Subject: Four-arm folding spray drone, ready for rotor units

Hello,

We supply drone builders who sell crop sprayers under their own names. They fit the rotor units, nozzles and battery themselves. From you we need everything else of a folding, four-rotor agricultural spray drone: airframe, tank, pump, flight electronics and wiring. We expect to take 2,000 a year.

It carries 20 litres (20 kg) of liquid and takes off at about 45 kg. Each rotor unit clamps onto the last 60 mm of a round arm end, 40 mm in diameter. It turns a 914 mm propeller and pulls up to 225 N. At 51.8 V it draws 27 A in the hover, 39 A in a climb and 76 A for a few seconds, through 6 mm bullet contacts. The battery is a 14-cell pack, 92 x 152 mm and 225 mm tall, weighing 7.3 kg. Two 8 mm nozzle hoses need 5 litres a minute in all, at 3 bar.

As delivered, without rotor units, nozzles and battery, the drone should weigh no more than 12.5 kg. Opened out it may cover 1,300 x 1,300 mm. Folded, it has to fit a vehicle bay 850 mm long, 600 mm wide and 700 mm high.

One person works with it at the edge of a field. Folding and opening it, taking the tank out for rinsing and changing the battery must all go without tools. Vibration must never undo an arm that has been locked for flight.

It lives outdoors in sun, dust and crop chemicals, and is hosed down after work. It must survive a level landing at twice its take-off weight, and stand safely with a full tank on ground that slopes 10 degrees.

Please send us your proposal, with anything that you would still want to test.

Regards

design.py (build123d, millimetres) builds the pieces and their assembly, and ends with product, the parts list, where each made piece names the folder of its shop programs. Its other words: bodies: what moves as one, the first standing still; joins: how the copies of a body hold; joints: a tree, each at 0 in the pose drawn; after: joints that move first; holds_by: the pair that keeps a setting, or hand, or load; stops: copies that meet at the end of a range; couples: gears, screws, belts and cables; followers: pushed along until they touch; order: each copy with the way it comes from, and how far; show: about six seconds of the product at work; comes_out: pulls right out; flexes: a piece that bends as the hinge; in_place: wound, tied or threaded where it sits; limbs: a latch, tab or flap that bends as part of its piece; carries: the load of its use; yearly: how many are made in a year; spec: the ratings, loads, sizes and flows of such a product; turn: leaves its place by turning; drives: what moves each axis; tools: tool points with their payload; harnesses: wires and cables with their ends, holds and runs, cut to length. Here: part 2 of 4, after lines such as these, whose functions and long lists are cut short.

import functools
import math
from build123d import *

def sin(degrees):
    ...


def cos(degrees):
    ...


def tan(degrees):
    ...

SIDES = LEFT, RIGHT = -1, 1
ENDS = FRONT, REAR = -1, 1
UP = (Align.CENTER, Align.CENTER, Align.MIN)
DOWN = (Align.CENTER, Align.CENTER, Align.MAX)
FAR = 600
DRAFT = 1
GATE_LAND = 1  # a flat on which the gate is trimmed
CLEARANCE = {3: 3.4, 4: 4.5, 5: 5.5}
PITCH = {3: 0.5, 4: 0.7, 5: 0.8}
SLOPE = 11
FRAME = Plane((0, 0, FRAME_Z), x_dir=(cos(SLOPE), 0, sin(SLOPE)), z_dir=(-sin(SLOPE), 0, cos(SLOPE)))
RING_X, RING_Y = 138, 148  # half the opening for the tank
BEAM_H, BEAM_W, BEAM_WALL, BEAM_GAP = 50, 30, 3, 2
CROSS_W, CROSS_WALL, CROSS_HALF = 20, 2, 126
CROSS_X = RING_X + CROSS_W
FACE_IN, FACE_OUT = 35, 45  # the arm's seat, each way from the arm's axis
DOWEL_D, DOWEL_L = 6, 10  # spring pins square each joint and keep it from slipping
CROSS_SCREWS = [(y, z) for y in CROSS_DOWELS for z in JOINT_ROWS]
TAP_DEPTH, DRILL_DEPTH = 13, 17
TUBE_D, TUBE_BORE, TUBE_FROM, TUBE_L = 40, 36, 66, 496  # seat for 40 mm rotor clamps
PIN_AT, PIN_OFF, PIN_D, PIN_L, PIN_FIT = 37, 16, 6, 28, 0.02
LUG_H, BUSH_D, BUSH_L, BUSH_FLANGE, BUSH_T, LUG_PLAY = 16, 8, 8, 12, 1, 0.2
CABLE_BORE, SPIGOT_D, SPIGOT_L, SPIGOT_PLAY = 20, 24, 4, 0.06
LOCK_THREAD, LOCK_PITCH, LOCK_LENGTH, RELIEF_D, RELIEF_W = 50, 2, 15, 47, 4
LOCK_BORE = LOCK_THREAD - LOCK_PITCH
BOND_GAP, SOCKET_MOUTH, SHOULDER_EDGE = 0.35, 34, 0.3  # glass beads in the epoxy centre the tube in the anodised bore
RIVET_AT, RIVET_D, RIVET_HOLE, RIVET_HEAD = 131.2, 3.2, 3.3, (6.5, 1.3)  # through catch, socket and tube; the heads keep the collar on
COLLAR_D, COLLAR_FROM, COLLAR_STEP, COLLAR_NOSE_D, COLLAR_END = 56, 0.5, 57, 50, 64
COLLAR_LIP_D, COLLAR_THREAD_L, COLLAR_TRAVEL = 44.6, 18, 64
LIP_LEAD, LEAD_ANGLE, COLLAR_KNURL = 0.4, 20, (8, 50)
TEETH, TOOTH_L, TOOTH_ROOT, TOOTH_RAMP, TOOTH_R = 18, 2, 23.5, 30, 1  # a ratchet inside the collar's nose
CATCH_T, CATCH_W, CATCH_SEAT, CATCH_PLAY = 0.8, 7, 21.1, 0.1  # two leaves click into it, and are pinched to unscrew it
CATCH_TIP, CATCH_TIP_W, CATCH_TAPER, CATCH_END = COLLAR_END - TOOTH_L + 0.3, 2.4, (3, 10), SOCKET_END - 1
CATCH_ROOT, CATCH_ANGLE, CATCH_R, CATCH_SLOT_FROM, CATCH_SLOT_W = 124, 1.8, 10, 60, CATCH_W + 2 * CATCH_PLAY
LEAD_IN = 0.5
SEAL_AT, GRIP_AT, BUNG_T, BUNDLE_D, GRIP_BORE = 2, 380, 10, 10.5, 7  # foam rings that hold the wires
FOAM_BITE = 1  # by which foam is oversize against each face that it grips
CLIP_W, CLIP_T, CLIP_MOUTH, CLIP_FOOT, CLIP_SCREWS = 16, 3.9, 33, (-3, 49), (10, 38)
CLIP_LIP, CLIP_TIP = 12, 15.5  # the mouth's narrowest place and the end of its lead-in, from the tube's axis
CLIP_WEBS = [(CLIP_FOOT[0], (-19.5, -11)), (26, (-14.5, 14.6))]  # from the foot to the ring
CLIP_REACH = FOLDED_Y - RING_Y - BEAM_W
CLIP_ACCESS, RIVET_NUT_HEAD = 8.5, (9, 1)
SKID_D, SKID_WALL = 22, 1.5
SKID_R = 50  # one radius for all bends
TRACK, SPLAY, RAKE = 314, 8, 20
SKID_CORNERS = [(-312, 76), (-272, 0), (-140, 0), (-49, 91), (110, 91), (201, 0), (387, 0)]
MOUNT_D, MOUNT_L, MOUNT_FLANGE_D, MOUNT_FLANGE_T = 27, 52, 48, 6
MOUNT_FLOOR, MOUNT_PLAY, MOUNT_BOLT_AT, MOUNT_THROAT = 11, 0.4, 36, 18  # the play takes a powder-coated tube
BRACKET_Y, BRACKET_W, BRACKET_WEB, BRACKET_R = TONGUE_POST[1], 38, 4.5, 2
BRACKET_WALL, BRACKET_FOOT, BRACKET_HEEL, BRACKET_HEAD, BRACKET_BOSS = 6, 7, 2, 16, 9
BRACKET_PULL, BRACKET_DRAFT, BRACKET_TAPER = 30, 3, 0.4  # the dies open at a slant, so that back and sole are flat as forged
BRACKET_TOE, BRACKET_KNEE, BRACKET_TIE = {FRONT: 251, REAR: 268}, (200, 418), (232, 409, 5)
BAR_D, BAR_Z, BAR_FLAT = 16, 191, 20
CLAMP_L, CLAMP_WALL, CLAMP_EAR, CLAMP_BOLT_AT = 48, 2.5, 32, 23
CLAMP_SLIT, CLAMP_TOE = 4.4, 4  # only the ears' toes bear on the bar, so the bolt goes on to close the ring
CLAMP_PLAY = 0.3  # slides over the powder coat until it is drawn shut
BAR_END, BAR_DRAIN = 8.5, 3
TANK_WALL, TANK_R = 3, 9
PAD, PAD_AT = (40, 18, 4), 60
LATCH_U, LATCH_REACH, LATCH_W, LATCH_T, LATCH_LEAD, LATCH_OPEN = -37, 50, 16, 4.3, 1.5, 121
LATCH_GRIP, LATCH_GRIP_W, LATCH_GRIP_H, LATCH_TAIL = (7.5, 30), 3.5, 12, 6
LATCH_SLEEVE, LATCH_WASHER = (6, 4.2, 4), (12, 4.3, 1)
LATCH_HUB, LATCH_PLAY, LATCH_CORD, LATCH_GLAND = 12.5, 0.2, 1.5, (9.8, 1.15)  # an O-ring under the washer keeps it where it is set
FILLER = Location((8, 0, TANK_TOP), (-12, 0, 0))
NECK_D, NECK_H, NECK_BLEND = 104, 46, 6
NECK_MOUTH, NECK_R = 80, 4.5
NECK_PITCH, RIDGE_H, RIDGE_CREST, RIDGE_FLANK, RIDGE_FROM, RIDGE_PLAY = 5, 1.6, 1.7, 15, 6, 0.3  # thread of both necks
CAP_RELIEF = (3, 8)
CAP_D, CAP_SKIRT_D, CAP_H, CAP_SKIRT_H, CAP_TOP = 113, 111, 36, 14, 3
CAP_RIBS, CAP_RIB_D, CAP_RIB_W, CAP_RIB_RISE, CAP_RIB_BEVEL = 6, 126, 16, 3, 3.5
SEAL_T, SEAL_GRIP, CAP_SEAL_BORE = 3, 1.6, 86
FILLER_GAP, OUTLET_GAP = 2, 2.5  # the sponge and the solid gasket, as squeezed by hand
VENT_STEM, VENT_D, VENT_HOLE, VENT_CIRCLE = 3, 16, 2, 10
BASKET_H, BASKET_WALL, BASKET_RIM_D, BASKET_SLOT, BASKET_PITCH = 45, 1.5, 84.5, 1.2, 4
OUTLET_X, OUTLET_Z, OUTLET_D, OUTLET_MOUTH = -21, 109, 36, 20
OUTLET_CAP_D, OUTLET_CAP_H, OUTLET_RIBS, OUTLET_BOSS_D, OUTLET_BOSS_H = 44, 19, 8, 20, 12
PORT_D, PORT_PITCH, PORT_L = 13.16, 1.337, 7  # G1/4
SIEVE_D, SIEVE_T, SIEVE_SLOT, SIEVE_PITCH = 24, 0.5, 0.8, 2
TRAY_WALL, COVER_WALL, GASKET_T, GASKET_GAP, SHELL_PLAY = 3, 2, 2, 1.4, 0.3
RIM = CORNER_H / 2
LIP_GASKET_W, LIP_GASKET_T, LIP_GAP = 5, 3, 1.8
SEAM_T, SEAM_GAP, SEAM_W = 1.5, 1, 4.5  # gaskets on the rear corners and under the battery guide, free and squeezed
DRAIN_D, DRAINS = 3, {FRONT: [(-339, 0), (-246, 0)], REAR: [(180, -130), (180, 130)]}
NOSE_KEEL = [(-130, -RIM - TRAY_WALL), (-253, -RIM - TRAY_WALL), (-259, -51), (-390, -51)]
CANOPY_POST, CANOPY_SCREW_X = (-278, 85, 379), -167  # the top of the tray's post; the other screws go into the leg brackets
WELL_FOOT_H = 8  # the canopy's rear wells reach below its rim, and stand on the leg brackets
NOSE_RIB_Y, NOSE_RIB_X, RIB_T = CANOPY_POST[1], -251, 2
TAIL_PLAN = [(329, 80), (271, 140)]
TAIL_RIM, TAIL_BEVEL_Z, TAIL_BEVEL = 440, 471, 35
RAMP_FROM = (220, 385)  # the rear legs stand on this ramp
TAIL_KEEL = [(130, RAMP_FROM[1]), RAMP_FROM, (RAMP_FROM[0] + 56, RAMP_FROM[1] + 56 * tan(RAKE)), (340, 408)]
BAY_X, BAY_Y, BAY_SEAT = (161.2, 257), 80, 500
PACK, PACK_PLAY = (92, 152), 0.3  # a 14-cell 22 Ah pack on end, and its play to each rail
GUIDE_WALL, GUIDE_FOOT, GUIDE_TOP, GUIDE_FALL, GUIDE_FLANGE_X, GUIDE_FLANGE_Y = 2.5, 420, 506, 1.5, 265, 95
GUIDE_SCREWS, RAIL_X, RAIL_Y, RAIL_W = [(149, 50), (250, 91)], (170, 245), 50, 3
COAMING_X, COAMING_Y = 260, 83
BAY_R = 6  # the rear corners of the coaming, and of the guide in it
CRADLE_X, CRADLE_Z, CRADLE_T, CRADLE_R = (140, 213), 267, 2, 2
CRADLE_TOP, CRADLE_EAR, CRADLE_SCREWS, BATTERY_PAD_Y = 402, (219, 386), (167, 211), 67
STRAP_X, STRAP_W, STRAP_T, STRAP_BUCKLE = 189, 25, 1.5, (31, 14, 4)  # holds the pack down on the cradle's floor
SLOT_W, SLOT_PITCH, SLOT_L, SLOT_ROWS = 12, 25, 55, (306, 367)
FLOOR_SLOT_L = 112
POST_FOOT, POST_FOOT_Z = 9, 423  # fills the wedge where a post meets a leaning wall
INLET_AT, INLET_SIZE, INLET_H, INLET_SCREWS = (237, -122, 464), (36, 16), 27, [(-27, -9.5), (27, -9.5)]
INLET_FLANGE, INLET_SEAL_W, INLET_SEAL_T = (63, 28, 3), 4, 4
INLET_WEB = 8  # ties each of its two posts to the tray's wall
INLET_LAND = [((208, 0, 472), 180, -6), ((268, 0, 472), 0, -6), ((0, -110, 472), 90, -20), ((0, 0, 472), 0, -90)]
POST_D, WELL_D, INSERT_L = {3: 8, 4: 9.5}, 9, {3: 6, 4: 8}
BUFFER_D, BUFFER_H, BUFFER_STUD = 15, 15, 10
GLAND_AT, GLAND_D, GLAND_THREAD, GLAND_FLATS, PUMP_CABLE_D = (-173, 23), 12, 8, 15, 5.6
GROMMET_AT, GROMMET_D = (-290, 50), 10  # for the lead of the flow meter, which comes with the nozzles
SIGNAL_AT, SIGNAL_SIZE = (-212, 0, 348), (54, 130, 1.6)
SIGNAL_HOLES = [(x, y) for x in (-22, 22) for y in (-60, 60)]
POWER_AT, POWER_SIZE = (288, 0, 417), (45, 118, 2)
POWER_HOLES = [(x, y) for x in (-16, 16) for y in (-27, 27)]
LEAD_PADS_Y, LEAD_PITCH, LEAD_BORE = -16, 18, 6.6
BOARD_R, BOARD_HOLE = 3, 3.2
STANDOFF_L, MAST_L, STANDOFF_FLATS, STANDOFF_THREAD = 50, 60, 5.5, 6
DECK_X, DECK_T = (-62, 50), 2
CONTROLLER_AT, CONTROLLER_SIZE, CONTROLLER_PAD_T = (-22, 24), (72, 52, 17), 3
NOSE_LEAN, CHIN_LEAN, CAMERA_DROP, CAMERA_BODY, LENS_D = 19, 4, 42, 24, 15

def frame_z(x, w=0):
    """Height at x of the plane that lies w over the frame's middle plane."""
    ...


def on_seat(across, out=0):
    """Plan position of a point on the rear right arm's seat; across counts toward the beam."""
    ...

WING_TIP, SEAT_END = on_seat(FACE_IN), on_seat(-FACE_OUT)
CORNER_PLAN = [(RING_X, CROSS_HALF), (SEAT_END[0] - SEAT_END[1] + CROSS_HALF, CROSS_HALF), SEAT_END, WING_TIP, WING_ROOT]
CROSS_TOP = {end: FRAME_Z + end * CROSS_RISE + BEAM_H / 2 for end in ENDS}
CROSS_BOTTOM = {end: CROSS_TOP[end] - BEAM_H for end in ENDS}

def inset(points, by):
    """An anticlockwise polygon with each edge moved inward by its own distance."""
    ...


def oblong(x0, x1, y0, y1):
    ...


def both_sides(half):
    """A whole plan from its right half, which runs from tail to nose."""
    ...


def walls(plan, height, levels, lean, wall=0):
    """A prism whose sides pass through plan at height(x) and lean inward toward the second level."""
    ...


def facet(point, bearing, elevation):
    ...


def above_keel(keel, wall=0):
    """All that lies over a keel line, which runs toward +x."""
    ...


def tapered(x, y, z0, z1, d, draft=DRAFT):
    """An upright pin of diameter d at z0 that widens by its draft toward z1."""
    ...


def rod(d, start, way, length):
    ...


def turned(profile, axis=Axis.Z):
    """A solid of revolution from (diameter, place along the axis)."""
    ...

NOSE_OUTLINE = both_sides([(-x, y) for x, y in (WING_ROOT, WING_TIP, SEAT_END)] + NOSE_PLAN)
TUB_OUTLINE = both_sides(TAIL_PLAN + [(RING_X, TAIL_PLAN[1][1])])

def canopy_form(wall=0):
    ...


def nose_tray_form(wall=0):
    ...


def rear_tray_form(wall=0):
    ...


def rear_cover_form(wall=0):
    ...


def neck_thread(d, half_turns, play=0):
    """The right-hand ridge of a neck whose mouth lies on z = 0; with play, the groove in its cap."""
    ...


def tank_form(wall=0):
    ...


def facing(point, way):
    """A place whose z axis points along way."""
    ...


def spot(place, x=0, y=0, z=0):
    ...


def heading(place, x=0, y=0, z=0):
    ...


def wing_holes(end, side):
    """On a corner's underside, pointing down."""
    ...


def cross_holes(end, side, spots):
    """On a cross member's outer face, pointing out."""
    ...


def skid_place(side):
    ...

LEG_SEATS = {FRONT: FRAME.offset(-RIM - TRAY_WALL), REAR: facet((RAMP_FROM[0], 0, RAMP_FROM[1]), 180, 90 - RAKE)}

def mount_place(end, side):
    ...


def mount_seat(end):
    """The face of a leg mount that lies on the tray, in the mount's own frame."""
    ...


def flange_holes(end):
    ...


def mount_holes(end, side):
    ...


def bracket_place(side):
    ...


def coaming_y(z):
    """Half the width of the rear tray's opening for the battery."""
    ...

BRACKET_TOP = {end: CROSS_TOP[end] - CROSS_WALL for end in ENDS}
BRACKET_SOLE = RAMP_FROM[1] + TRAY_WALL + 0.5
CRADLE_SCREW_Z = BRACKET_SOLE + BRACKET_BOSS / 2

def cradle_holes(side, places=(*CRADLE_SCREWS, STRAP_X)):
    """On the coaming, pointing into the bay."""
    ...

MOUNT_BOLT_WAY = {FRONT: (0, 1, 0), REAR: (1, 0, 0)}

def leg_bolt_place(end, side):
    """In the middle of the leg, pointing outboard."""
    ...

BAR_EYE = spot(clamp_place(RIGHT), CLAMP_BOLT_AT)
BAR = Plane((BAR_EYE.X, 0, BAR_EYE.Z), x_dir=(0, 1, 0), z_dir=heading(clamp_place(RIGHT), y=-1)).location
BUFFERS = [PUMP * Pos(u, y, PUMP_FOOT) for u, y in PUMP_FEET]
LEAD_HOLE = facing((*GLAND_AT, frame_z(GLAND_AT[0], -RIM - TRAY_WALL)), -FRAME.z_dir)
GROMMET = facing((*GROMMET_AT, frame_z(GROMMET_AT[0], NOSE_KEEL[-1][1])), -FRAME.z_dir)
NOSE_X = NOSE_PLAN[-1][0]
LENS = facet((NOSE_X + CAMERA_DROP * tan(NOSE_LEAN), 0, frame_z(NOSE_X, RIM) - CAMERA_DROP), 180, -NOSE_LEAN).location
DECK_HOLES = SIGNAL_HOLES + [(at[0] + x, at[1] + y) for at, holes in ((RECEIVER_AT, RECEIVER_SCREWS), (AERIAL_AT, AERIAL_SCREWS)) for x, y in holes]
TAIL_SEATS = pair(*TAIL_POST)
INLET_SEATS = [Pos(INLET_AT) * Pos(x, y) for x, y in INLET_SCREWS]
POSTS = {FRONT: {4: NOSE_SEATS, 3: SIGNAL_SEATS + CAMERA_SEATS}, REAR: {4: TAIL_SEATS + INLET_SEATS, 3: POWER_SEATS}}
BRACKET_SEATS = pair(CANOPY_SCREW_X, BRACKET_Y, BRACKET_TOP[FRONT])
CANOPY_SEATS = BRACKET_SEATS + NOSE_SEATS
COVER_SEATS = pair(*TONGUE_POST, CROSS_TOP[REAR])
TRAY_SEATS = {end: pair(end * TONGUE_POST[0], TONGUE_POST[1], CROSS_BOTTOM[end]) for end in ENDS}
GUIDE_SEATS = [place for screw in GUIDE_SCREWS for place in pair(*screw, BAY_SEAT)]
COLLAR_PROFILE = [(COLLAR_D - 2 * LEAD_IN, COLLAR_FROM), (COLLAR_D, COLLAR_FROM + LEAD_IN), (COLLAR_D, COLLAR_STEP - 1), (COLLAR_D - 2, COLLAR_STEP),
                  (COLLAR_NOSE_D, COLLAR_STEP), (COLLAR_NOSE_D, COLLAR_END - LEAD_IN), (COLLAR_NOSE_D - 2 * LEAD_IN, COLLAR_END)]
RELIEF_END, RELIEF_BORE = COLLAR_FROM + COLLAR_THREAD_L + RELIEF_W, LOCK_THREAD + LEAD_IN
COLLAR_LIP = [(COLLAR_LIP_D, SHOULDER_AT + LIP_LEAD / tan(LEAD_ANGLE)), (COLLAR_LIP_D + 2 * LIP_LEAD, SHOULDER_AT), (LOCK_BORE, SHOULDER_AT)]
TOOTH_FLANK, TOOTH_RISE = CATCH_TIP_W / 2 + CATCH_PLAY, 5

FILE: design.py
TOOTH_GAP = [(TOOTH_FLANK, TOOTH_ROOT - TOOTH_RISE), (TOOTH_FLANK, TOOTH_ROOT), (-TOOTH_FLANK, TOOTH_ROOT),
             (-TOOTH_FLANK - TOOTH_RISE / tan(TOOTH_RAMP), TOOTH_ROOT - TOOTH_RISE)]


def make_lock_collar():
    thread_end = COLLAR_FROM + COLLAR_THREAD_L
    with BuildPart() as part:
        add(turned([*COLLAR_PROFILE, (COLLAR_LIP_D + 2 * SHOULDER_EDGE, COLLAR_END), (COLLAR_LIP_D, COLLAR_END - SHOULDER_EDGE), *COLLAR_LIP,
                    (LOCK_BORE, RELIEF_END + (RELIEF_BORE - LOCK_BORE) / 2 / tan(LEAD_ANGLE)), (RELIEF_BORE, RELIEF_END), (RELIEF_BORE, thread_end),
                    (LOCK_THREAD, thread_end), (LOCK_THREAD, COLLAR_FROM + LEAD_IN), (LOCK_THREAD + 2 * LEAD_IN, COLLAR_FROM)], Axis.X))
        with BuildSketch(mode=Mode.PRIVATE) as gap:
            Polygon(*TOOTH_GAP, align=None)
            fillet(gap.vertices().group_by(Axis.Y)[-1], TOOTH_R)
        with BuildSketch(Plane.YZ.offset(COLLAR_END)):
            with PolarLocations(0, TEETH):
                add(gap.sketch)
        extrude(amount=-TOOTH_L, mode=Mode.SUBTRACT)
    return part.part


def catch_outline():
    """Along the arm from the catch's bend."""
    tip = CATCH_TIP - CATCH_ROOT
    with BuildSketch() as outline:
        Polygon(*both_sides([(CATCH_END - CATCH_ROOT, CATCH_W / 2), (tip + CATCH_TAPER[1], CATCH_W / 2), (tip + CATCH_TAPER[0], CATCH_TIP_W / 2), (tip, CATCH_TIP_W / 2)]), align=None)
        fillet(outline.vertices(), CATCH_T / 2)
        with Locations((RIVET_AT - CATCH_ROOT, 0)):
            Circle(RIVET_HOLE / 2, mode=Mode.SUBTRACT)
    return outline.sketch


def make_collar_catch():
    reach = CATCH_END - CATCH_TIP
    with BuildPart() as part:
        with BuildSketch(Plane.XZ):
            with BuildLine():
                FilletPolyline((reach, CATCH_T / 2), (0, CATCH_T / 2), (-reach, CATCH_T / 2 + reach * tan(CATCH_ANGLE)), radius=CATCH_R + CATCH_T / 2)
            trace(line_width=CATCH_T)
        extrude(amount=CATCH_W, both=True)
        extrude(catch_outline(), amount=CATCH_W, both=True, mode=Mode.INTERSECT)
    return part.part


def clip_pins(reach=0):
    """What the two slides of the clip's mould form: screw holes with room for the rivet nuts, and the driver's way."""
    behind = [rod(d, (-reach, y, 0), (1, 0, 0), reach + depth) for y in CLIP_SCREWS for d, depth in ((RIVET_NUT_HEAD[0] + 0.5, RIVET_NUT_HEAD[1]), (CLEARANCE[4], CLIP_T + 0.5))]
    return behind, [rod(CLIP_ACCESS, (CLIP_REACH - CLIP_RING - 1, CLIP_SCREWS[0], 0), (1, 0, 0), reach + CLIP_RING)]


CLIP_BORE = TUBE_D + 0.2
CLIP_RING = CLIP_BORE / 2 + CLIP_T


def make_arm_clip():
    half, lean = CLIP_W / 2, CLIP_W * tan(DRAFT)
    webs = [[(CLIP_T / 2, foot), (CLIP_REACH + x, y), (CLIP_REACH + x, y + CLIP_T), (CLIP_T / 2, foot + CLIP_T)] for foot, (x, y) in CLIP_WEBS]
    mouth = both_sides([(CLIP_REACH + x, y) for x, y in ((CLIP_RING + 1, CLIP_RING), (CLIP_TIP, CLIP_RING), (CLIP_TIP, CLIP_MOUTH / 2 + 1),
                                                         (CLIP_LIP, CLIP_MOUTH / 2), (0, CLIP_MOUTH / 2))])
    with BuildPart() as part:
        add([walls(plan, lambda x: 0, (0, half), DRAFT) for plan in (oblong(0, CLIP_T, *CLIP_FOOT), *webs)])
        add(tapered(CLIP_REACH, 0, half, 0, 2 * CLIP_RING - lean))
        add([tapered(CLIP_REACH, 0, 0, half, CLIP_BORE), walls(mouth, lambda x: 0, (0, half), -DRAFT)], mode=Mode.SUBTRACT)
        mirror(about=Plane.XY)
        add(sum(clip_pins(), []), mode=Mode.SUBTRACT)
    return part.part


def make_wire_bung():
    return flat_ring(TUBE_BORE + 2 * FOAM_BITE, GRIP_BORE, BUNG_T)


def make_hinge_seal():
    """Squeezed by a third between the stub's bore and the wires."""
    return flat_ring(CABLE_BORE + 2 * FOAM_BITE, GRIP_BORE, BUNG_T)


# ---------------------------------------------------------------- landing gear

def skid_line():
    """Corners of a skid's centre line from the front socket to the rear one."""
    front, rear = (spot(skid_place(RIGHT).inverse() * mount_place(end, RIGHT), z=-MOUNT_FLOOR) for end in ENDS)
    return [(front.X, front.Z), *SKID_CORNERS, (rear.X, rear.Z)]


def skid_holes(side):
    return [skid_place(side).inverse() * leg_bolt_place(end, side) for end in ENDS]


def skid(side):
    with BuildPart() as part:
        with BuildLine(Plane.XZ) as path:
            FilletPolyline(*skid_line(), radius=SKID_R)
        with BuildSketch(Plane(path.wire() @ 0, z_dir=path.wire() % 0)):
            Circle(SKID_D / 2)
            Circle(SKID_D / 2 - SKID_WALL, mode=Mode.SUBTRACT)
        sweep()
        with Locations(*skid_holes(side)):
            Cylinder(CLEARANCE[4] / 2, 2 * SKID_D, mode=Mode.SUBTRACT)
    return part.part


def make_left_skid():
    return skid(LEFT)


def make_right_skid():
    return skid(RIGHT)


def leg_mount_casting(end):
    seat = Plane(mount_seat(end))
    with BuildPart() as part:
        add(tapered(0, 0, -MOUNT_L / 2, MOUNT_L / 2, MOUNT_FLANGE_D - 2, 2 * DRAFT))
        split(bisect_by=seat.offset(-MOUNT_FLANGE_T), keep=Keep.TOP)
        add(tapered(0, 0, -MOUNT_L, MOUNT_L / 4, MOUNT_D))
        split(bisect_by=seat, keep=Keep.BOTTOM)
        underside = part.faces().filter_by(seat).sort_by(Axis.Z)[0]
        fillet(underside.inner_wires()[0].edges(), 1.5)
        split(bisect_by=Plane((0, MOUNT_FLANGE_D / 2 - GATE_LAND, 0), z_dir=seat.y_dir - seat.z_dir * tan(DRAFT)), keep=Keep.BOTTOM)
        add(tapered(0, 0, -MOUNT_FLOOR, -MOUNT_L, SKID_D - 2), mode=Mode.SUBTRACT)
        add(tapered(0, 0, -MOUNT_FLOOR, MOUNT_L / 2, MOUNT_THROAT, 3 * DRAFT), mode=Mode.SUBTRACT)
    return part.part


def leg_mount(end):
    with BuildPart() as part:
        add(leg_mount_casting(end))
        with Locations((0, 0, -MOUNT_FLOOR)):
            Cylinder((SKID_D + MOUNT_PLAY) / 2, MOUNT_L, align=DOWN, mode=Mode.SUBTRACT)
        with Locations(facing((0, 0, -MOUNT_BOLT_AT), MOUNT_BOLT_WAY[end])):
            Cylinder(CLEARANCE[4] / 2, 2 * MOUNT_D, mode=Mode.SUBTRACT)
        with Locations(*flange_holes(end)):
            Cylinder(4 / 2, 2 * MOUNT_FLANGE_T + 2, mode=Mode.SUBTRACT)
    return part.part


def make_front_leg_mount():
    return leg_mount(FRONT)


def make_rear_leg_mount():
    return leg_mount(REAR)


def over_leg(end, x, by=0):
    """The point (x, z) that lies by over the tray's floor at a leg; x counts from the middle toward that end."""
    floor = LEG_SEATS[end].offset(TRAY_WALL + by)
    return (x, floor.origin.Z - (end * x - floor.origin.X) * floor.z_dir.X / floor.z_dir.Z)


def ramp_foot(z, by=0):
    """The point (x, z) at which a level meets the rear ramp, or the plane by over it."""
    return (RAMP_FROM[0] + (z - over_leg(REAR, RAMP_FROM[0], by)[1]) / tan(RAKE), z)


def bracket_face(end, wall=0, foot=0):
    """The line of a bracket's back and sole from its top to its toe, or of the faces so far inside them."""
    x, level = CROSS_X + wall, BRACKET_SOLE + foot
    return [(x, BRACKET_TOP[end]), *([(x, level), ramp_foot(level, foot)] if end == REAR else [over_leg(end, x, foot)]), over_leg(end, BRACKET_TOE[end], foot)]


def side_view(end, outline, width):
    with BuildPart() as body:
        with BuildSketch(Plane.XZ):
            Polygon(*[(end * x, z) for x, z in outline][::end], align=None)
        extrude(amount=width / 2, both=True)
    return body.part


def bracket_room(end):
    """All that lies over a bracket's back and sole; its heel steps clear of the tray's boss."""
    heel, *sole = bracket_face(end, BRACKET_HEEL)
    return side_view(end, [(0, FAR), (0, heel[1]), (CROSS_X, heel[1]), (CROSS_X, CROSS_BOTTOM[end] + BRACKET_HEEL), (heel[0], CROSS_BOTTOM[end]),
                           *sole, (FAR, sole[-1][1]), (FAR, FAR)], FAR)


@functools.cache
def bracket_forging(end):
    outer, inner, half = bracket_face(end), bracket_face(end, BRACKET_WALL, BRACKET_FOOT), BRACKET_W / 2
    top, toe = BRACKET_TOP[end], BRACKET_TOE[end]
    back = [over_leg(end, toe - 3, BRACKET_FOOT - 1), *([BRACKET_KNEE] if end == REAR else []), (CROSS_X + BRACKET_WALL - 1, top - 2)]
    ridge = [Vector(end * x, 0, z) for x, z in back]
    out = (ridge[0] - ridge[-1]).cross(Vector(0, end, 0)).normalized()
    with BuildPart() as web:
        add(side_view(end, [*bracket_face(end, BRACKET_WALL - 1, 1)[1:-1], over_leg(end, toe - 3, 1), *back], half))
        for side in SIDES:
            split(bisect_by=Plane(ridge[0] + (0, side * BRACKET_WEB / 2, 0), z_dir=out * sin(BRACKET_DRAFT) + (0, side * cos(BRACKET_DRAFT), 0)), keep=Keep.BOTTOM)
        fillet([e for e in web.edges() if any((e.center() - (a + b) / 2).length < BRACKET_WEB for a, b in zip(ridge, ridge[1:]))], BRACKET_WEB / 3)
    with BuildPart() as part:
        add(Solid.make_loft([Wire.make_polygon([(end * x0, -half, z0), (end * x0, half, z0), (end * x1, half - BRACKET_TAPER, z1), (end * x1, BRACKET_TAPER - half, z1)])
                             for (x0, z0), (x1, z1) in zip(outer, inner)], ruled=True))
        fillet([part.edges().sort_by_distance((end * x, 0, z))[0] for x, z in inner[1:-1]], 1.5 * BRACKET_R)
        add(web.part)
        fillet(part.edges(Select.NEW), BRACKET_R)
        # bosses for the screws of cradle and strap, or of the canopy
        if end == REAR:
            spans = [(CROSS_X, CRADLE_SCREWS[0] + BRACKET_BOSS / 2)] + [(x - BRACKET_BOSS / 2, x + BRACKET_BOSS / 2) for x in (STRAP_X, CRADLE_SCREWS[1])]
            add([walls(oblong(*span, BRACKET_TAPER - half, half - BRACKET_TAPER), lambda x: inner[1][1], (0, BRACKET_BOSS - BRACKET_FOOT), 2 * [BRACKET_DRAFT, 45]) for span in spans])
        else:
            add(walls(oblong(-CROSS_X - BRACKET_HEAD, -CROSS_X - 1, -BRACKET_BOSS / 2, BRACKET_BOSS / 2), lambda x: top, (0, -2.5 * BRACKET_HEAD),
                      [-BRACKET_DRAFT, 0, -BRACKET_DRAFT, BRACKET_PULL / 2]))
        add(bracket_room(end), mode=Mode.INTERSECT)
    return part.part


def bracket_holes(end, side):
    """Through holes as (diameter, place, depth) and the places of blind M4 threads, each pointing out of the bracket."""
    own = bracket_place(side).inverse()
    through = [(CLEARANCE[5], hole * Rot(180, 0, 0), BRACKET_WALL) for hole in cross_holes(end, side, CROSS_SCREWS)]
    through += [(CLEARANCE[4], hole * Location((0, 0, TRAY_WALL), (180, 0, 0)), BRACKET_FOOT) for hole in mount_holes(end, side)]
    if end == REAR:
        x, z, d = BRACKET_TIE
        through.append((d, facing((x, side * BRACKET_Y + BRACKET_WEB, z), (0, 1, 0)), 2 * BRACKET_WEB))
        blind = [hole * Pos(0, 0, coaming_y(CRADLE_SCREW_Z) - BRACKET_Y + BRACKET_W / 2) for hole in cradle_holes(side)]
    else:
        blind = [Pos(CANOPY_SCREW_X, side * BRACKET_Y, BRACKET_TOP[end])]
    return [(d, own * place, depth) for d, place, depth in through], [own * place for place in blind]


def leg_bracket(end, side):
    through, blind = bracket_holes(end, side)
    with BuildPart() as part:
        add(bracket_forging(end))
        add([rod(d, spot(place, z=1), heading(place, z=-1), depth + 2) for d, place, depth in through], mode=Mode.SUBTRACT)
        for d, depth in ((4, TAP_DEPTH), (4 - PITCH[4], DRILL_DEPTH)):
            add([rod(d, spot(place, z=1), heading(place, z=-1), depth + 1) for place in blind], mode=Mode.SUBTRACT)
    return part.part


def make_front_left_bracket():
    return leg_bracket(FRONT, LEFT)


def make_front_right_bracket():
    return leg_bracket(FRONT, RIGHT)


def make_rear_left_bracket():
    return leg_bracket(REAR, LEFT)


def make_rear_right_bracket():
    return leg_bracket(REAR, RIGHT)


def clamp_section(web=0):
    """As extruded, a web joins the tips of the two ears."""
    with BuildSketch() as section:
        Circle(SKID_D / 2 + CLAMP_WALL)
        Rectangle(CLAMP_EAR + web, CLAMP_SLIT + 2 * CLAMP_WALL, align=(Align.MIN, Align.CENTER))
        fillet([v for v in section.vertices() if 0 < v.X < CLAMP_BOLT_AT], 1)
        Circle((SKID_D + CLAMP_PLAY) / 2, mode=Mode.SUBTRACT)
        Rectangle(CLAMP_EAR - CLAMP_TOE, CLAMP_SLIT, align=(Align.MIN, Align.CENTER), mode=Mode.SUBTRACT)
        Rectangle(CLAMP_EAR + 0.5, 2 * SKID_WALL, align=(Align.MIN, Align.CENTER), mode=Mode.SUBTRACT)
    return section.sketch


def make_leg_clamp():
    with BuildPart() as part:
        extrude(clamp_section(), amount=CLAMP_L / 2, both=True)
        add(rod(CLEARANCE[5], (CLAMP_BOLT_AT, -SKID_D / 2, 0), (0, 1, 0), SKID_D), mode=Mode.SUBTRACT)
    return part.part


BAR_HALF = BAR_EYE.Y + BAR_END
BAR_DOWN = Vector(0, -math.copysign(1, heading(BAR, y=1).Z), 0)


def make_crossbar():
    flat, round_to = BAR_HALF - BAR_FLAT, BAR_HALF - BAR_FLAT - 1.2 * BAR_D
    width = math.pi * (BAR_D - SKID_WALL) / 2 + SKID_WALL
    with BuildPart() as part:
        with BuildSketch(Plane.YZ.offset(round_to)):
            Circle(BAR_D / 2)
        with BuildSketch(Plane.YZ.offset(flat)) as pressed:
            SlotOverall(width, 2 * SKID_WALL)
        loft()
        extrude(pressed.sketch, amount=BAR_FLAT)
        with BuildSketch(Plane.YZ.offset(round_to)):
            Circle(BAR_D / 2 - SKID_WALL)
        with BuildSketch(Plane.YZ.offset(flat - 0.5)):
            SlotOverall(width - 2.5 * SKID_WALL, 0.3)
        loft(mode=Mode.SUBTRACT)
        with BuildSketch(Plane.YZ):
            Circle(BAR_D / 2)
            Circle(BAR_D / 2 - SKID_WALL, mode=Mode.SUBTRACT)
        extrude(amount=round_to)
        with Locations((BAR_EYE.Y, 0)):
            Hole(CLEARANCE[5] / 2)
        mirror(about=Plane.YZ)
        add(rod(BAR_DRAIN, (0, 0, 0), BAR_DOWN, BAR_D), mode=Mode.SUBTRACT)
    return part.part


# ---------------------------------------------------------------- trays and covers

def corner_footprint(end, side):
    return [(end * x, side * y) for x, y in CORNER_PLAN][::end * side]


def frame_room(end, way):
    """What a tray (way 1) or cover (-1) leaves free for the corners and the cross member."""
    half = [(CROSS_X, CROSS_HALF), CORNER_PLAN[1], on_seat(-FACE_OUT, 20), on_seat(90, 20)]
    plan = inset([(end * x, y) for x, y in both_sides(half)][::end], -SHELL_PLAY)
    room = walls(plan, lambda x: frame_z(x, -RIM if way > 0 else RIM + SEAM_GAP), (0, way * 70), -DRAFT)
    if (end, way) == (REAR, 1):
        room -= walls(oblong(0, 2 * CROSS_X, -CROSS_HALF, CROSS_HALF), lambda x: CROSS_BOTTOM[REAR] - SHELL_PLAY, (0, -20), -DRAFT, 2 * SHELL_PLAY)
    return room


def tray_floor(end, x):
    """Height of a tray's underside at x."""
    keel = TAIL_KEEL if end == REAR else [(at, frame_z(at, w)) for at, w in reversed(NOSE_KEEL)]
    return next(z0 + (z1 - z0) * (x - x0) / (x1 - x0) for (x0, z0), (x1, z1) in zip(keel, keel[1:]) if x <= x1)


def tray_fixings(end):
    """Posts, bosses and webs; the holes in them from above; those from below."""
    stands, from_above, from_below = [], [], []
    for d, seats in POSTS[end].items():
        for x, y, top in (seat.position for seat in seats):
            floor, pocket = tray_floor(end, x), top - INSERT_L[d] - 2
            stands.append(tapered(x, y, top, floor - 3, POST_D[d]))
            from_above.append(rod(d + 1, (x, y, pocket), (0, 0, 1), INSERT_L[d] + 2))
            if pocket - floor > 5:
                from_below.append(tapered(x, y, pocket - 2, floor - 5, POST_D[d] - 3.5))
    for x, y, top in (seat.position for seat in TRAY_SEATS[end]):
        stands.append(tapered(x, y, top, tray_floor(end, x) - 3, WELL_D + 2 * TRAY_WALL))
        from_below += [tapered(x, y, top - TRAY_WALL, tray_floor(end, x) - 5, WELL_D), rod(CLEARANCE[4], (x, y, top), (0, 0, -1), 2 * TRAY_WALL)]
    if end == REAR:
        inlets, tails = ([seat.position for seat in seats] for seats in (INLET_SEATS, TAIL_SEATS))
        webs = [(oblong(x - INLET_WEB / 2, x + INLET_WEB / 2, y - POST_FOOT, y), TAIL_RIM) for x, y, top in inlets]
        webs += [(oblong(x, x + 2 * POST_FOOT, y - POST_FOOT, y + POST_FOOT / 4), POST_FOOT_Z) for x, y, top in inlets[1:]]
        webs += [(oblong(x, x + 2 * POST_FOOT, y - POST_FOOT / 2, y + POST_FOOT / 2), POST_FOOT_Z) for x, y, top in tails]
        stands += [walls(plan, lambda x: top, (0, -60), -DRAFT / 2) & rear_tray_form(TRAY_WALL / 2) for plan, top in webs]
    return stands, from_above, from_below


def tray_wings(end):
    return [walls(corner_footprint(end, side), lambda x: frame_z(x, -RIM), (0, -TRAY_WALL / cos(SLOPE)), 2 * DRAFT) for side in SIDES]


def tray_holes(end):
    """Holes that are drilled after moulding: (diameter, place on the outside, pointing out)."""
    holes = [(CLEARANCE[4], hole * Pos(0, 0, TRAY_WALL)) for side in SIDES for hole in wing_holes(end, side)]
    holes += [(CLEARANCE[4], hole * Rot(180, 0, 0)) for side in SIDES for hole in mount_holes(end, side)]
    holes += [(DRAIN_D, facing((x, y, tray_floor(end, x)), -FRAME.z_dir if end == FRONT else (0, 0, -1))) for x, y in DRAINS[end]]
    if end == FRONT:
        holes += [(CLEARANCE[4], buffer * Location((0, 0, BUFFER_H), (180, 0, 0))) for buffer in BUFFERS]
        holes += [(GLAND_D + 0.2, LEAD_HOLE), (GROMMET_D, GROMMET), (LENS_D + 0.5, LENS)]
    else:
        holes += [(CLEARANCE[4], hole) for side in SIDES for hole in cradle_holes(side)]
    return holes


@functools.cache
def nose_tray_moulding():
    stands, from_above, from_below = tray_fixings(FRONT)
    ribs = [oblong(NOSE_X, -CROSS_X - 4, side * NOSE_RIB_Y - RIB_T / 2, side * NOSE_RIB_Y + RIB_T / 2) for side in SIDES]
    ribs.append(oblong(NOSE_RIB_X - RIB_T / 2, NOSE_RIB_X + RIB_T / 2, -NOSE_RIB_Y, NOSE_RIB_Y))
    with BuildPart() as inside:
        add(stands + [walls(rib, lambda x: frame_z(x, 10 - RIM), (0, -40), -DRAFT / 2) for rib in ribs])
        add(nose_tray_form(TRAY_WALL / 2), mode=Mode.INTERSECT)
    with BuildPart() as part:
        add(nose_tray_form())
        split(bisect_by=facet((NOSE_X + GATE_LAND, 0, frame_z(NOSE_X, RIM)), 180, -DRAFT), keep=Keep.BOTTOM)
        add(nose_tray_form(TRAY_WALL), mode=Mode.SUBTRACT)
        add(frame_room(FRONT, 1), mode=Mode.SUBTRACT)
        add(tray_wings(FRONT))
        add(inside.part)
        add(from_above + from_below, mode=Mode.SUBTRACT)
    return part.part


def drilled_tray(moulding, end):
    with BuildPart() as part:
        add(moulding)
        add([rod(d, spot(place, z=1), heading(place, z=-1), TRAY_WALL + 1.5) for d, place in tray_holes(end)], mode=Mode.SUBTRACT)
    return part.part


def make_nose_tray():
    return drilled_tray(nose_tray_moulding(), FRONT)


def rounded_aft(prism, radius):
    """A prism of the battery bay, with its two rear corners rounded."""
    with BuildPart() as part:
        add(prism)
        edges = part.faces().sort_by(Axis.X)[-1].edges().sort_by(Axis.Y)
        fillet([edges[0], edges[-1]], radius)
    return part.part


def bay_opening(wall=0):
    return rounded_aft(walls(oblong(RING_X - 20, COAMING_X, -COAMING_Y, COAMING_Y), lambda x: TAIL_RIM, (10, -70), -DRAFT, -wall), BAY_R + wall)


@functools.cache
def rear_tray_moulding():
    stands, from_above, from_below = tray_fixings(REAR)
    with BuildPart() as room:
        add(rear_tray_form(TRAY_WALL))
        add(bay_opening(TRAY_WALL), mode=Mode.SUBTRACT)
    with BuildPart() as inside:
        add(stands)
        add(above_keel(TAIL_KEEL, TRAY_WALL / 2), mode=Mode.INTERSECT)
    with BuildPart() as wings:
        add(tray_wings(REAR))
        add(rear_tray_form(TRAY_WALL / 2), mode=Mode.SUBTRACT)
        Box(2 * FAR, 2 * (TAIL_PLAN[1][1] - TRAY_WALL), 2 * FAR, mode=Mode.SUBTRACT)
    with BuildPart() as part:
        add(rear_tray_form())
        split(bisect_by=facet((TAIL_PLAN[0][0] - GATE_LAND / 2, 0, TAIL_RIM), 0, -DRAFT), keep=Keep.BOTTOM)
        add([room.part, bay_opening(), frame_room(REAR, 1)], mode=Mode.SUBTRACT)
        add(wings.part)
        add(inside.part)
        add(from_above + from_below, mode=Mode.SUBTRACT)
    return part.part


def make_rear_tray():
    return drilled_tray(rear_tray_moulding(), REAR)


def screw_wells(seats, wall=0, height=80):
    """Wells that sink a cover's screws to their seats: the room for head and driver, or with wall what surrounds it."""
    return [tapered(x, y, z + COVER_WALL - wall, z + height, WELL_D + 2 * wall) for x, y, z in (seat.position for seat in seats)]

def well_holes(seats):
    return [rod(CLEARANCE[4], seat.position, (0, 0, 1), 2 * COVER_WALL) for seat in seats]


@functools.cache
def make_canopy():
    with BuildPart() as room:
        add(canopy_form(COVER_WALL))
        add(screw_wells(CANOPY_SEATS, COVER_WALL), mode=Mode.SUBTRACT)
    with BuildPart() as part:
        add(canopy_form())
        add(room.part, mode=Mode.SUBTRACT)
        add(screw_wells(BRACKET_SEATS, COVER_WALL, WELL_FOOT_H))
        add(screw_wells(CANOPY_SEATS) + well_holes(CANOPY_SEATS), mode=Mode.SUBTRACT)
        # a lip closes the back down to the gasket on the cross member
        lip = oblong(-RING_X - 2.6, -RING_X - 1, 1 - CROSS_HALF, CROSS_HALF - 1)
        add(walls(lip, lambda x: frame_z(x, RIM + GASKET_GAP), (0, CROSS_TOP[FRONT] + LIP_GAP - frame_z(lip[0][0], RIM + GASKET_GAP)), DRAFT))
    return part.part


GUIDE_DRAFT = 0.6
GUIDE_NECK = inset(oblong(*BAY_X, -BAY_Y, BAY_Y), -GUIDE_WALL - (BAY_SEAT - GUIDE_FOOT) * tan(GUIDE_DRAFT))  # the sleeve, under its flange


def cover_windows():
    """For the battery guide and the battery socket."""
    (x, y, z), (length, width) = INLET_AT, INLET_SIZE
    return [walls(GUIDE_NECK, lambda x: BAY_SEAT - SEAM_GAP - COVER_WALL, (0, 10), -3 * DRAFT, -SHELL_PLAY),
            walls(oblong(x - length / 2, x + length / 2, y - width / 2, y + width / 2), lambda x: INLET_LAND[-1][0][2] - COVER_WALL, (0, COVER_WALL + 1), -3 * DRAFT, -1.3)]


@functools.cache
def make_rear_cover():
    seats = COVER_SEATS + TAIL_SEATS
    with BuildPart() as room:
        add(rear_cover_form(COVER_WALL))
        add(frame_room(REAR, -1))
        add(screw_wells(seats, COVER_WALL), mode=Mode.SUBTRACT)
    with BuildPart() as part:
        add(rear_cover_form())
        add(room.part, mode=Mode.SUBTRACT)
        with Locations(*GUIDE_SEATS):
            add(turned([(0, -9), (6, -9), (6.3, -SEAM_GAP - 1), (6, 0), (0, 0)]))
        add(screw_wells(seats) + well_holes(seats) + cover_windows() + guide_pilots(), mode=Mode.SUBTRACT)
    return part.part


def guide_pilots():
    return [rod(2.3, seat.position, (0, 0, -1), 9) for seat in GUIDE_SEATS]


def rim_gasket(plan, radius, reach, gap=FAR):
    """A foam strip as wide as the tray's wall; nearer the tank than reach, it is left out over the width gap."""
    with BuildPart() as part:
        with BuildSketch():
            for wall, mode in ((0, Mode.ADD), (TRAY_WALL + SHELL_PLAY, Mode.SUBTRACT)):
                with BuildSketch(mode=mode) as ring:
                    Polygon(*inset(plan, wall), align=None)
                    fillet([v for v in ring.vertices() if abs(v.X) > 250], radius - wall)
            Rectangle(2 * reach, gap, mode=Mode.SUBTRACT)
        extrude(amount=GASKET_T)
    return part.part


def make_nose_gasket():
    return rim_gasket([((x + RIM * sin(SLOPE)) / cos(SLOPE), y) for x, y in NOSE_OUTLINE], 7, RING_X + 2, 2 * CROSS_HALF)


def make_lip_gasket():
    return plate((LIP_GASKET_W, 2 * CROSS_HALF, LIP_GASKET_T), 0.5)


def make_rear_gasket():
    return rim_gasket(TUB_OUTLINE, 6, SEAT_END[0] + 1)


def frame_gasket(plan, width, thickness, radii=(1, 1)):
    """A foam frame inside plan, with its outer and inner corner radius."""
    with BuildPart() as part:
        with BuildSketch():
            for wall, radius, mode in zip((0, width), radii, (Mode.ADD, Mode.SUBTRACT)):
                with BuildSketch(mode=mode) as ring:
                    Polygon(*inset(plan, wall), align=None)
                    fillet(ring.vertices(), radius)
        extrude(amount=thickness)
    return part.part


def make_corner_gasket():
    """Open along the corner's two sides that lie inside the cover."""
    return frame_gasket([((x + RIM * sin(SLOPE)) / cos(SLOPE), y) for x, y in CORNER_PLAN], 2 * [-SEAM_W] + 3 * [SEAM_W], SEAM_T)


def make_guide_gasket():
    return frame_gasket(inset(GUIDE_NECK, -SEAM_W), SEAM_W, SEAM_T, (2, 0.5))


def make_socket_gasket():
    x, y = (side / 2 + 1 + INLET_SEAL_W for side in INLET_SIZE)
    return frame_gasket(oblong(-x, x, -y, y), INLET_SEAL_W, INLET_SEAL_T, (3 + INLET_SEAL_W, 3))


def guide_sleeve(wall=0):
    sleeve = walls(oblong(*BAY_X, -BAY_Y, BAY_Y), lambda x: GUIDE_FOOT, (0, GUIDE_TOP - GUIDE_FOOT + 2), -GUIDE_DRAFT, -wall)
    return rounded_aft(sleeve, BAY_R - GUIDE_WALL + wall)


def guide_rail(proud):
    """On a wall that faces +y, pointed end up."""
    rings = [(GUIDE_FOOT, RAIL_W / 2, proud), (BAY_SEAT - 14, RAIL_W / 2 - 0.6, proud - 0.6), (BAY_SEAT - 2, 0.6, -0.4)]
    return Solid.make_loft([Wire.make_polygon([(x, y, z) for x, y in oblong(-half, half, -1.5, high)]) for z, half, high in rings], ruled=True)


def make_battery_guide():
    with BuildPart() as part:
        add(guide_sleeve(GUIDE_WALL))
        split(bisect_by=Plane.XY.offset(BAY_SEAT), keep=Keep.BOTTOM)
        add(walls(oblong(RING_X + 2, GUIDE_FLANGE_X, -GUIDE_FLANGE_Y, GUIDE_FLANGE_Y), lambda x: BAY_SEAT, (0, GUIDE_WALL), 3 * DRAFT))
        for side in SIDES:
            y = side * (BAY_Y + 2.5)
            add(walls(oblong(RING_X + 3, COAMING_X, y - 1, y + 1), lambda x: BAY_SEAT, (0, 10), DRAFT))
        split(bisect_by=facet((RING_X, 0, GUIDE_TOP), 0, 90 - GUIDE_FALL), keep=Keep.BOTTOM)
        add(guide_sleeve(), mode=Mode.SUBTRACT)
        # eight rails hold the pack upright
        with Locations(*[Location((x, side * BAY_Y, 0), 90 + 90 * side) for x in RAIL_X for side in SIDES]):
            add(guide_rail(BAY_Y - PACK[1] / 2 - PACK_PLAY))
        with Locations(*[Location((x, side * RAIL_Y, 0), 90 * end) for x, end in zip(BAY_X, ENDS) for side in SIDES]):
            add(guide_rail((BAY_X[1] - BAY_X[0] - PACK[0]) / 2 - PACK_PLAY))
        with Locations(*GUIDE_SEATS):
            Cylinder(BOARD_HOLE / 2, 3 * GUIDE_WALL, mode=Mode.SUBTRACT)
    return part.part


CRADLE_MID, CRADLE_W = sum(CRADLE_X) / 2, CRADLE_X[1] - CRADLE_X[0]


def make_battery_cradle():
    half = [(coaming_y(z) - CRADLE_T / 2, z) for z in (CRADLE_Z + CRADLE_T / 2, CRADLE_TOP)]
    with BuildPart() as part:
        with BuildSketch(Plane.YZ.offset(CRADLE_X[0])):
            with BuildLine():
                FilletPolyline(*[(-y, z) for y, z in reversed(half)], *half, radius=CRADLE_R + CRADLE_T / 2)
            trace(line_width=CRADLE_T)
        extrude(amount=CRADLE_EAR[0] - CRADLE_X[0], dir=(1, 0, 0))
        with BuildSketch(Plane.XZ):
            with Locations((CRADLE_X[1], CRADLE_EAR[1])):
                RectangleRounded(CRADLE_W, FAR, CRADLE_R, align=(Align.MIN, Align.MAX))
            with Locations(*[(CRADLE_MID, z) for z in SLOT_ROWS]):
                with GridLocations(SLOT_PITCH, 0, 3, 1):
                    SlotOverall(SLOT_L, SLOT_W, rotation=90)
            with Locations(*[(x, CRADLE_SCREW_Z) for x in (*CRADLE_SCREWS, STRAP_X)]):
                Circle(CLEARANCE[4] / 2)
        extrude(amount=2 * BAY_Y, both=True, mode=Mode.SUBTRACT)
        with BuildSketch():
            with Locations((CRADLE_MID - SLOT_PITCH, 0), (CRADLE_MID + SLOT_PITCH, 0)):
                SlotOverall(FLOOR_SLOT_L, SLOT_W, rotation=90)
        extrude(amount=FAR, mode=Mode.SUBTRACT)
    return part.part


# ---------------------------------------------------------------- tank

@functools.cache
def make_tank():
    with BuildPart() as part:
        add(tank_form())
        add(tank_form(TANK_WALL), mode=Mode.SUBTRACT)
        with Locations(FILLER * Pos(0, 0, NECK_H)):
            Cylinder(NECK_MOUTH / 2, 4 * TANK_WALL, mode=Mode.SUBTRACT)
        with Locations((OUTLET_X, 0, OUTLET_Z)):
            Cylinder(OUTLET_MOUTH / 2, 4 * TANK_WALL, mode=Mode.SUBTRACT)
    return part.part


CAP_RIM = CAP_TOP - CAP_H
CAP_WAIST = CAP_RIM + CAP_SKIRT_H


def cap_thread(d, depth, gap):
    """What the lathe takes out of a cap whose floor lies on z = 0, gap over the neck: bore, chamfered relief and groove."""
    bore, relief = d + 2 * RIDGE_PLAY, d + 2 * (RIDGE_H + RIDGE_PLAY) + 0.2
    grooves = neck_thread(d, range(0, math.ceil(2 * depth / NECK_PITCH) - 1), RIDGE_PLAY)
    return [turned([(0, -1), (bore, -1), (bore, -CAP_RELIEF[0]), (relief, -CAP_RELIEF[0]), (relief, -CAP_RELIEF[1]),
                    (bore, (bore - relief) / 2 - CAP_RELIEF[1]), (bore, -depth - 1), (0, -depth - 1)]),
            *[groove.moved(Pos(0, 0, -gap)) for groove in grooves]]


def filler_cap_moulding():
    hollow = oblong(CAP_SKIRT_D / 2 + 1.2, CAP_RIB_D / 2 - 2.2, 2.2 - CAP_RIB_W / 2, CAP_RIB_W / 2 - 2.2)
    with BuildPart() as rib:
        add(walls(oblong(NECK_D / 2 + 1, CAP_RIB_D / 2, -CAP_RIB_W / 2, CAP_RIB_W / 2), lambda x: CAP_WAIST, (0, CAP_TOP + CAP_RIB_RISE - CAP_WAIST), DRAFT))
        chamfer(rib.edges().group_by(Axis.Z)[-1], CAP_RIB_BEVEL)
    with BuildPart() as part:
        add(turned([(0, 0), (NECK_D, 0), (NECK_D + 0.4, CAP_WAIST), (CAP_SKIRT_D - 3, CAP_WAIST), (CAP_SKIRT_D - 2.6, CAP_RIM),
                    (CAP_SKIRT_D, CAP_RIM), (CAP_SKIRT_D + 0.4, CAP_WAIST), (CAP_D, CAP_WAIST), (CAP_D - 0.8, CAP_TOP - 2), (CAP_D - 5, CAP_TOP), (0, CAP_TOP)]))
        with PolarLocations(0, CAP_RIBS):
            add(rib.part)
            add(walls(hollow, lambda x: CAP_WAIST, (0, CAP_TOP / 2 - CAP_WAIST), DRAFT), mode=Mode.SUBTRACT)
        Hole(VENT_STEM / 2)
        with PolarLocations(VENT_CIRCLE / 2, 3):
            Hole(VENT_HOLE / 2)
    return part.part


def make_filler_cap():
    with BuildPart() as part:
        add(filler_cap_moulding())
        for cut in cap_thread(NECK_D, -CAP_WAIST, FILLER_GAP):
            add(cut, mode=Mode.SUBTRACT)
    return part.part


def flat_ring(outside, bore, thickness):
    with BuildPart() as part:
        with BuildSketch():
            Circle(outside / 2)
            Circle(bore / 2, mode=Mode.SUBTRACT)
        extrude(amount=thickness)
    return part.part


def make_cap_gasket():
    return flat_ring(NECK_D + SEAL_GRIP, CAP_SEAL_BORE, SEAL_T)


def make_outlet_gasket():
    return flat_ring(OUTLET_D, OUTLET_MOUTH, SEAL_T)


def sieve_slots(d, width, pitch):
    """Two banks of slots that fill a circle."""
    rows = int((d / 2 - pitch) // pitch)
    with BuildSketch() as slots:
        for row in range(-rows, rows + 1):
            reach = math.sqrt((d / 2) ** 2 - (row * pitch) ** 2)
            with Locations(*[(side * (reach + pitch / 2) / 2, row * pitch) for side in SIDES]):
                SlotOverall(reach - pitch / 2, width)
    return slots.sketch


BASKET_D = NECK_MOUTH - 1
BASKET_FOOT_D = BASKET_D - 6


def make_filler_strainer():
    with BuildPart() as part:
        add(turned([(0, -BASKET_H), (BASKET_FOOT_D, -BASKET_H), (BASKET_D, 0), (BASKET_RIM_D, 0), (BASKET_RIM_D, BASKET_WALL), (BASKET_D - 2 * BASKET_WALL, BASKET_WALL),
                    (BASKET_FOOT_D - 2 * BASKET_WALL, BASKET_WALL - BASKET_H), (0, BASKET_WALL - BASKET_H)]))
        extrude(sieve_slots(BASKET_FOOT_D - 8, BASKET_SLOT, BASKET_PITCH), amount=-BASKET_H, mode=Mode.SUBTRACT)
    return part.part


OUTLET_RIM = OUTLET_CAP_H - CAP_TOP


def outlet_cap_moulding():
    foot, core = -CAP_TOP - OUTLET_BOSS_H, PORT_D - 2
    rib = oblong(OUTLET_D / 2 + 1, OUTLET_CAP_D / 2 + 1.5, -1.5, 1.5)
    with BuildPart() as part:
        add(turned([(core, foot), (OUTLET_BOSS_D, foot), (OUTLET_BOSS_D + 0.4, -2 * CAP_TOP), (OUTLET_MOUTH + 8, -CAP_TOP), (OUTLET_CAP_D - 0.6, -CAP_TOP),
                    (OUTLET_CAP_D, OUTLET_RIM), (OUTLET_D + 0.3, OUTLET_RIM), (OUTLET_D, 0), (SIEVE_D + 0.4, 0), (SIEVE_D + 0.4, -SIEVE_T),
                    (OUTLET_MOUTH, -SIEVE_T), (core + 0.4, -CAP_TOP)]))
        with PolarLocations(0, OUTLET_RIBS):
            add(walls(rib, lambda x: OUTLET_RIM, (0, -OUTLET_CAP_H), DRAFT))
    return part.part


def make_outlet_cap():
    with BuildPart() as part:
        add(outlet_cap_moulding())
        Hole(PORT_D / 2)
        for cut in cap_thread(OUTLET_D, OUTLET_RIM, OUTLET_GAP):
            add(cut, rotation=(180, 0, 0), mode=Mode.SUBTRACT)
    return part.part


def make_outlet_strainer():
    with BuildPart() as part:
        with BuildSketch():
            Circle(SIEVE_D / 2)
            add(sieve_slots(OUTLET_MOUTH - 1, SIEVE_SLOT, SIEVE_PITCH), mode=Mode.SUBTRACT)
        extrude(amount=SIEVE_T)
    return part.part


def plate(size, radius, holes=(), d=BOARD_HOLE):
    with BuildPart() as part:
        with BuildSketch():
            RectangleRounded(size[0], size[1], radius)
            if holes:
                with Locations(*holes):
                    Circle(d / 2, mode=Mode.SUBTRACT)
        extrude(amount=size[2])
    return part.part


def make_tank_pad():
    return plate(PAD, 3)


LATCH_STACK = RIVET_NUT_HEAD[1] + LATCH_SLEEVE[2]


def make_tank_latch():
    """Shut, its tail bears on the foot of the arm clip; open, its flank does."""
    nose, half, tail = LATCH_REACH - LATCH_W / 2, LATCH_W / 2, BEAM_W / 2 - 0.1
    with BuildPart() as part:
        for z, by in ((0, 0), (LATCH_T - LATCH_LEAD, 0.1), (LATCH_T, LATCH_LEAD)):
            with BuildSketch(Plane.XY.offset(z)):
                SlotCenterPoint((nose / 2, 0), (nose, 0), LATCH_W - 2 * by)
        loft(ruled=True)
        add(walls([(0, 2 - half), (0, half - 2), (-tail, -1), (-tail, -LATCH_TAIL)], lambda x: 0, (0, LATCH_T), DRAFT))
        add(walls(oblong(*LATCH_GRIP, -LATCH_GRIP_W / 2, LATCH_GRIP_W / 2), lambda x: LATCH_T, (0, LATCH_GRIP_H), DRAFT))
        fillet(part.edges().group_by(Axis.Z)[-1].filter_by(Axis.Y), 4)
        add(tapered(0, 0, LATCH_STACK - LATCH_PLAY, LATCH_T, LATCH_HUB))
        add(tapered(0, 0, LATCH_STACK - LATCH_GLAND[1], LATCH_STACK, LATCH_GLAND[0]), mode=Mode.SUBTRACT)
        with Locations(Rot(180, 0, 0)):
            CounterBoreHole(LATCH_SLEEVE[0] / 2 + 0.1, RIVET_NUT_HEAD[0] / 2 + 0.3, RIVET_NUT_HEAD[1] + 0.2)
    return part.part


# ---------------------------------------------------------------- boards and deck

def make_power_board():
    with BuildPart() as part:
        add(plate(POWER_SIZE, BOARD_R, POWER_HOLES))
        with Locations((0, LEAD_PADS_Y)):
            with GridLocations(LEAD_PITCH, 0, 2, 1):
                Hole(LEAD_BORE / 2)
    return part.part


def make_signal_board():
    return plate(SIGNAL_SIZE, BOARD_R, SIGNAL_HOLES)


def make_controller_pad():
    return plate((CONTROLLER_SIZE[0] - 8, CONTROLLER_SIZE[1] - 8, CONTROLLER_PAD_T), 3)


DECK_SLOT_X = 34


def make_deck():
    with BuildPart() as part:
        with BuildSketch():
            with Locations((sum(DECK_X) / 2, 0)):
                RectangleRounded(DECK_X[1] - DECK_X[0], SIGNAL_SIZE[1], 8)
            with Locations((DECK_SLOT_X, 0)):
                RectangleRounded(22, 36, 6, mode=Mode.SUBTRACT)
            with Locations(*DECK_HOLES):
                Circle(CLEARANCE[3] / 2, mode=Mode.SUBTRACT)
        extrude(amount=DECK_T)
    return part.part


# ---------------------------------------------------------------- bought parts

def make_button_screw(d, length):
    """ISO 7380."""
    with BuildPart() as part:
        add(turned([(0, -length), (0.76 * d, -length), (d, 0.12 * d - length), (d, 0), (1.9 * d, 0), (1.9 * d, 0.08 * d), (1.72 * d, 0.22 * d), (0.78 * d, 0.55 * d), (0, 0.55 * d)]))
        with BuildSketch(Plane.XY.offset(0.2 * d)):
            RegularPolygon((d + 1) / 4, 6, major_radius=False)
        extrude(amount=d, mode=Mode.SUBTRACT)
    return part.part


def make_cap_screw(d, length):
    """ISO 4762."""
    with BuildPart() as part:
        add(turned([(0, -length), (0.76 * d, -length), (d, 0.12 * d - length), (d, 0), (1.7 * d, 0), (1.7 * d, 0.9 * d), (1.54 * d, d), (0, d)]))
        with BuildSketch(Plane.XY.offset(0.45 * d)):
            RegularPolygon(0.4 * d, 6, major_radius=False)
        extrude(amount=d, mode=Mode.SUBTRACT)
    return part.part


def make_guide_screw():
    with BuildPart() as part:
        add(turned([(0, -9.5), (0.6, -9.5), (2.9, -7.2), (2.9, 0), (5.5, 0), (5.5, 1.4), (3.6, 2.4), (0, 2.4)]))
        with Locations((0, 0, 2.4)):
            Box(3, 0.6, 2.6, mode=Mode.SUBTRACT)
            Box(0.6, 3, 2.6, mode=Mode.SUBTRACT)
    return part.part


def make_nut(d, flats, height, insert=0):
    """ISO 10511 with its insert, ISO 4035 without."""
    with BuildPart() as part:
        with BuildSketch():
            RegularPolygon(flats / 2, 6, major_radius=False)
        extrude(amount=height)
        Cylinder(flats / 2 - 0.4, height + insert, align=UP)
        Hole(d / 2)
    return part.part


def make_insert(d):
    return turned([(d, 0), (d, -INSERT_L[d]), (d + 1, -INSERT_L[d]), (d + 1, 0)])


def make_rivet_nut():
    head, high = RIVET_NUT_HEAD
    return turned([(4.7, high), (4.7, -5.5), (4, -5.5), (4, -10), (5.1, -10), (5.9, -9.6), (5.9, 0), (head, 0), (head, high)])


def make_standoff(length, stud):
    with BuildPart() as part:
        Cylinder(0.59 * STANDOFF_FLATS, length, align=UP)
        chamfer(part.edges().filter_by(GeomType.CIRCLE), 0.08 * STANDOFF_FLATS)
        with BuildSketch():
            RegularPolygon(STANDOFF_FLATS / 2, 6, major_radius=False, rotation=30)
        extrude(amount=length, mode=Mode.INTERSECT)
        with Locations((0, 0, length)):
            Cylinder(3 / 2, STANDOFF_THREAD, align=DOWN, mode=Mode.SUBTRACT)
        if stud:
            add(turned([(0, -STANDOFF_THREAD), (2.4, -STANDOFF_THREAD), (3, 0.3 - STANDOFF_THREAD), (3, -0.75), (2.35, -0.75), (2.35, 0), (0, 0)]))
        else:
            Cylinder(3 / 2, STANDOFF_THREAD, align=UP, mode=Mode.SUBTRACT)
    return part.part


def make_hinge_pin():
    return turned([(0, 0), (PIN_D - 0.6, 0), (PIN_D, 1.2), (PIN_D, PIN_L - 0.5), (PIN_D - 1, PIN_L), (0, PIN_L)])


def make_hinge_bush():
    bore, foot = PIN_D + 0.04, BUSH_T - BUSH_L
    return turned([(bore + BUSH_T, BUSH_T), (bore, BUSH_T / 2), (bore, foot), (BUSH_D - 0.4, foot), (BUSH_D, foot + 0.6), (BUSH_D, 0), (BUSH_FLANGE, 0), (BUSH_FLANGE, BUSH_T)])


def make_o_ring(bore, cord):
    with BuildPart() as part:
        Torus((bore + cord) / 2, cord / 2)
    return part.part


def make_arm_tube():
    with BuildPart() as part:
        add(flat_ring(TUBE_D, TUBE_BORE, TUBE_L))
        # drilled through the socket's holes once the bond has cured
        add(rod(RIVET_HOLE, (-TUBE_D, 0, RIVET_AT - TUBE_FROM), (1, 0, 0), 2 * TUBE_D), mode=Mode.SUBTRACT)
    return part.part


def make_arm_rivet():
    """ISO 15983."""
    head, high = RIVET_HEAD
    return turned([(1.9, high), (1.9, -8), (RIVET_D, -8), (RIVET_D, 0), (head, 0), (head, 0.4 * high), (0.7 * head, high)])


def make_spring_pin():
    """ISO 8752."""
    with BuildPart() as part:
        add(turned([(0.6 * DOWEL_D, 0), (0.6 * DOWEL_D, -DOWEL_L), (DOWEL_D - 0.6, -DOWEL_L), (DOWEL_D, 1.2 - DOWEL_L), (DOWEL_D, 0)]))
        Box(DOWEL_D, 0.6, DOWEL_L, align=(Align.MIN, Align.CENTER, Align.MAX), mode=Mode.SUBTRACT)
    return part.part
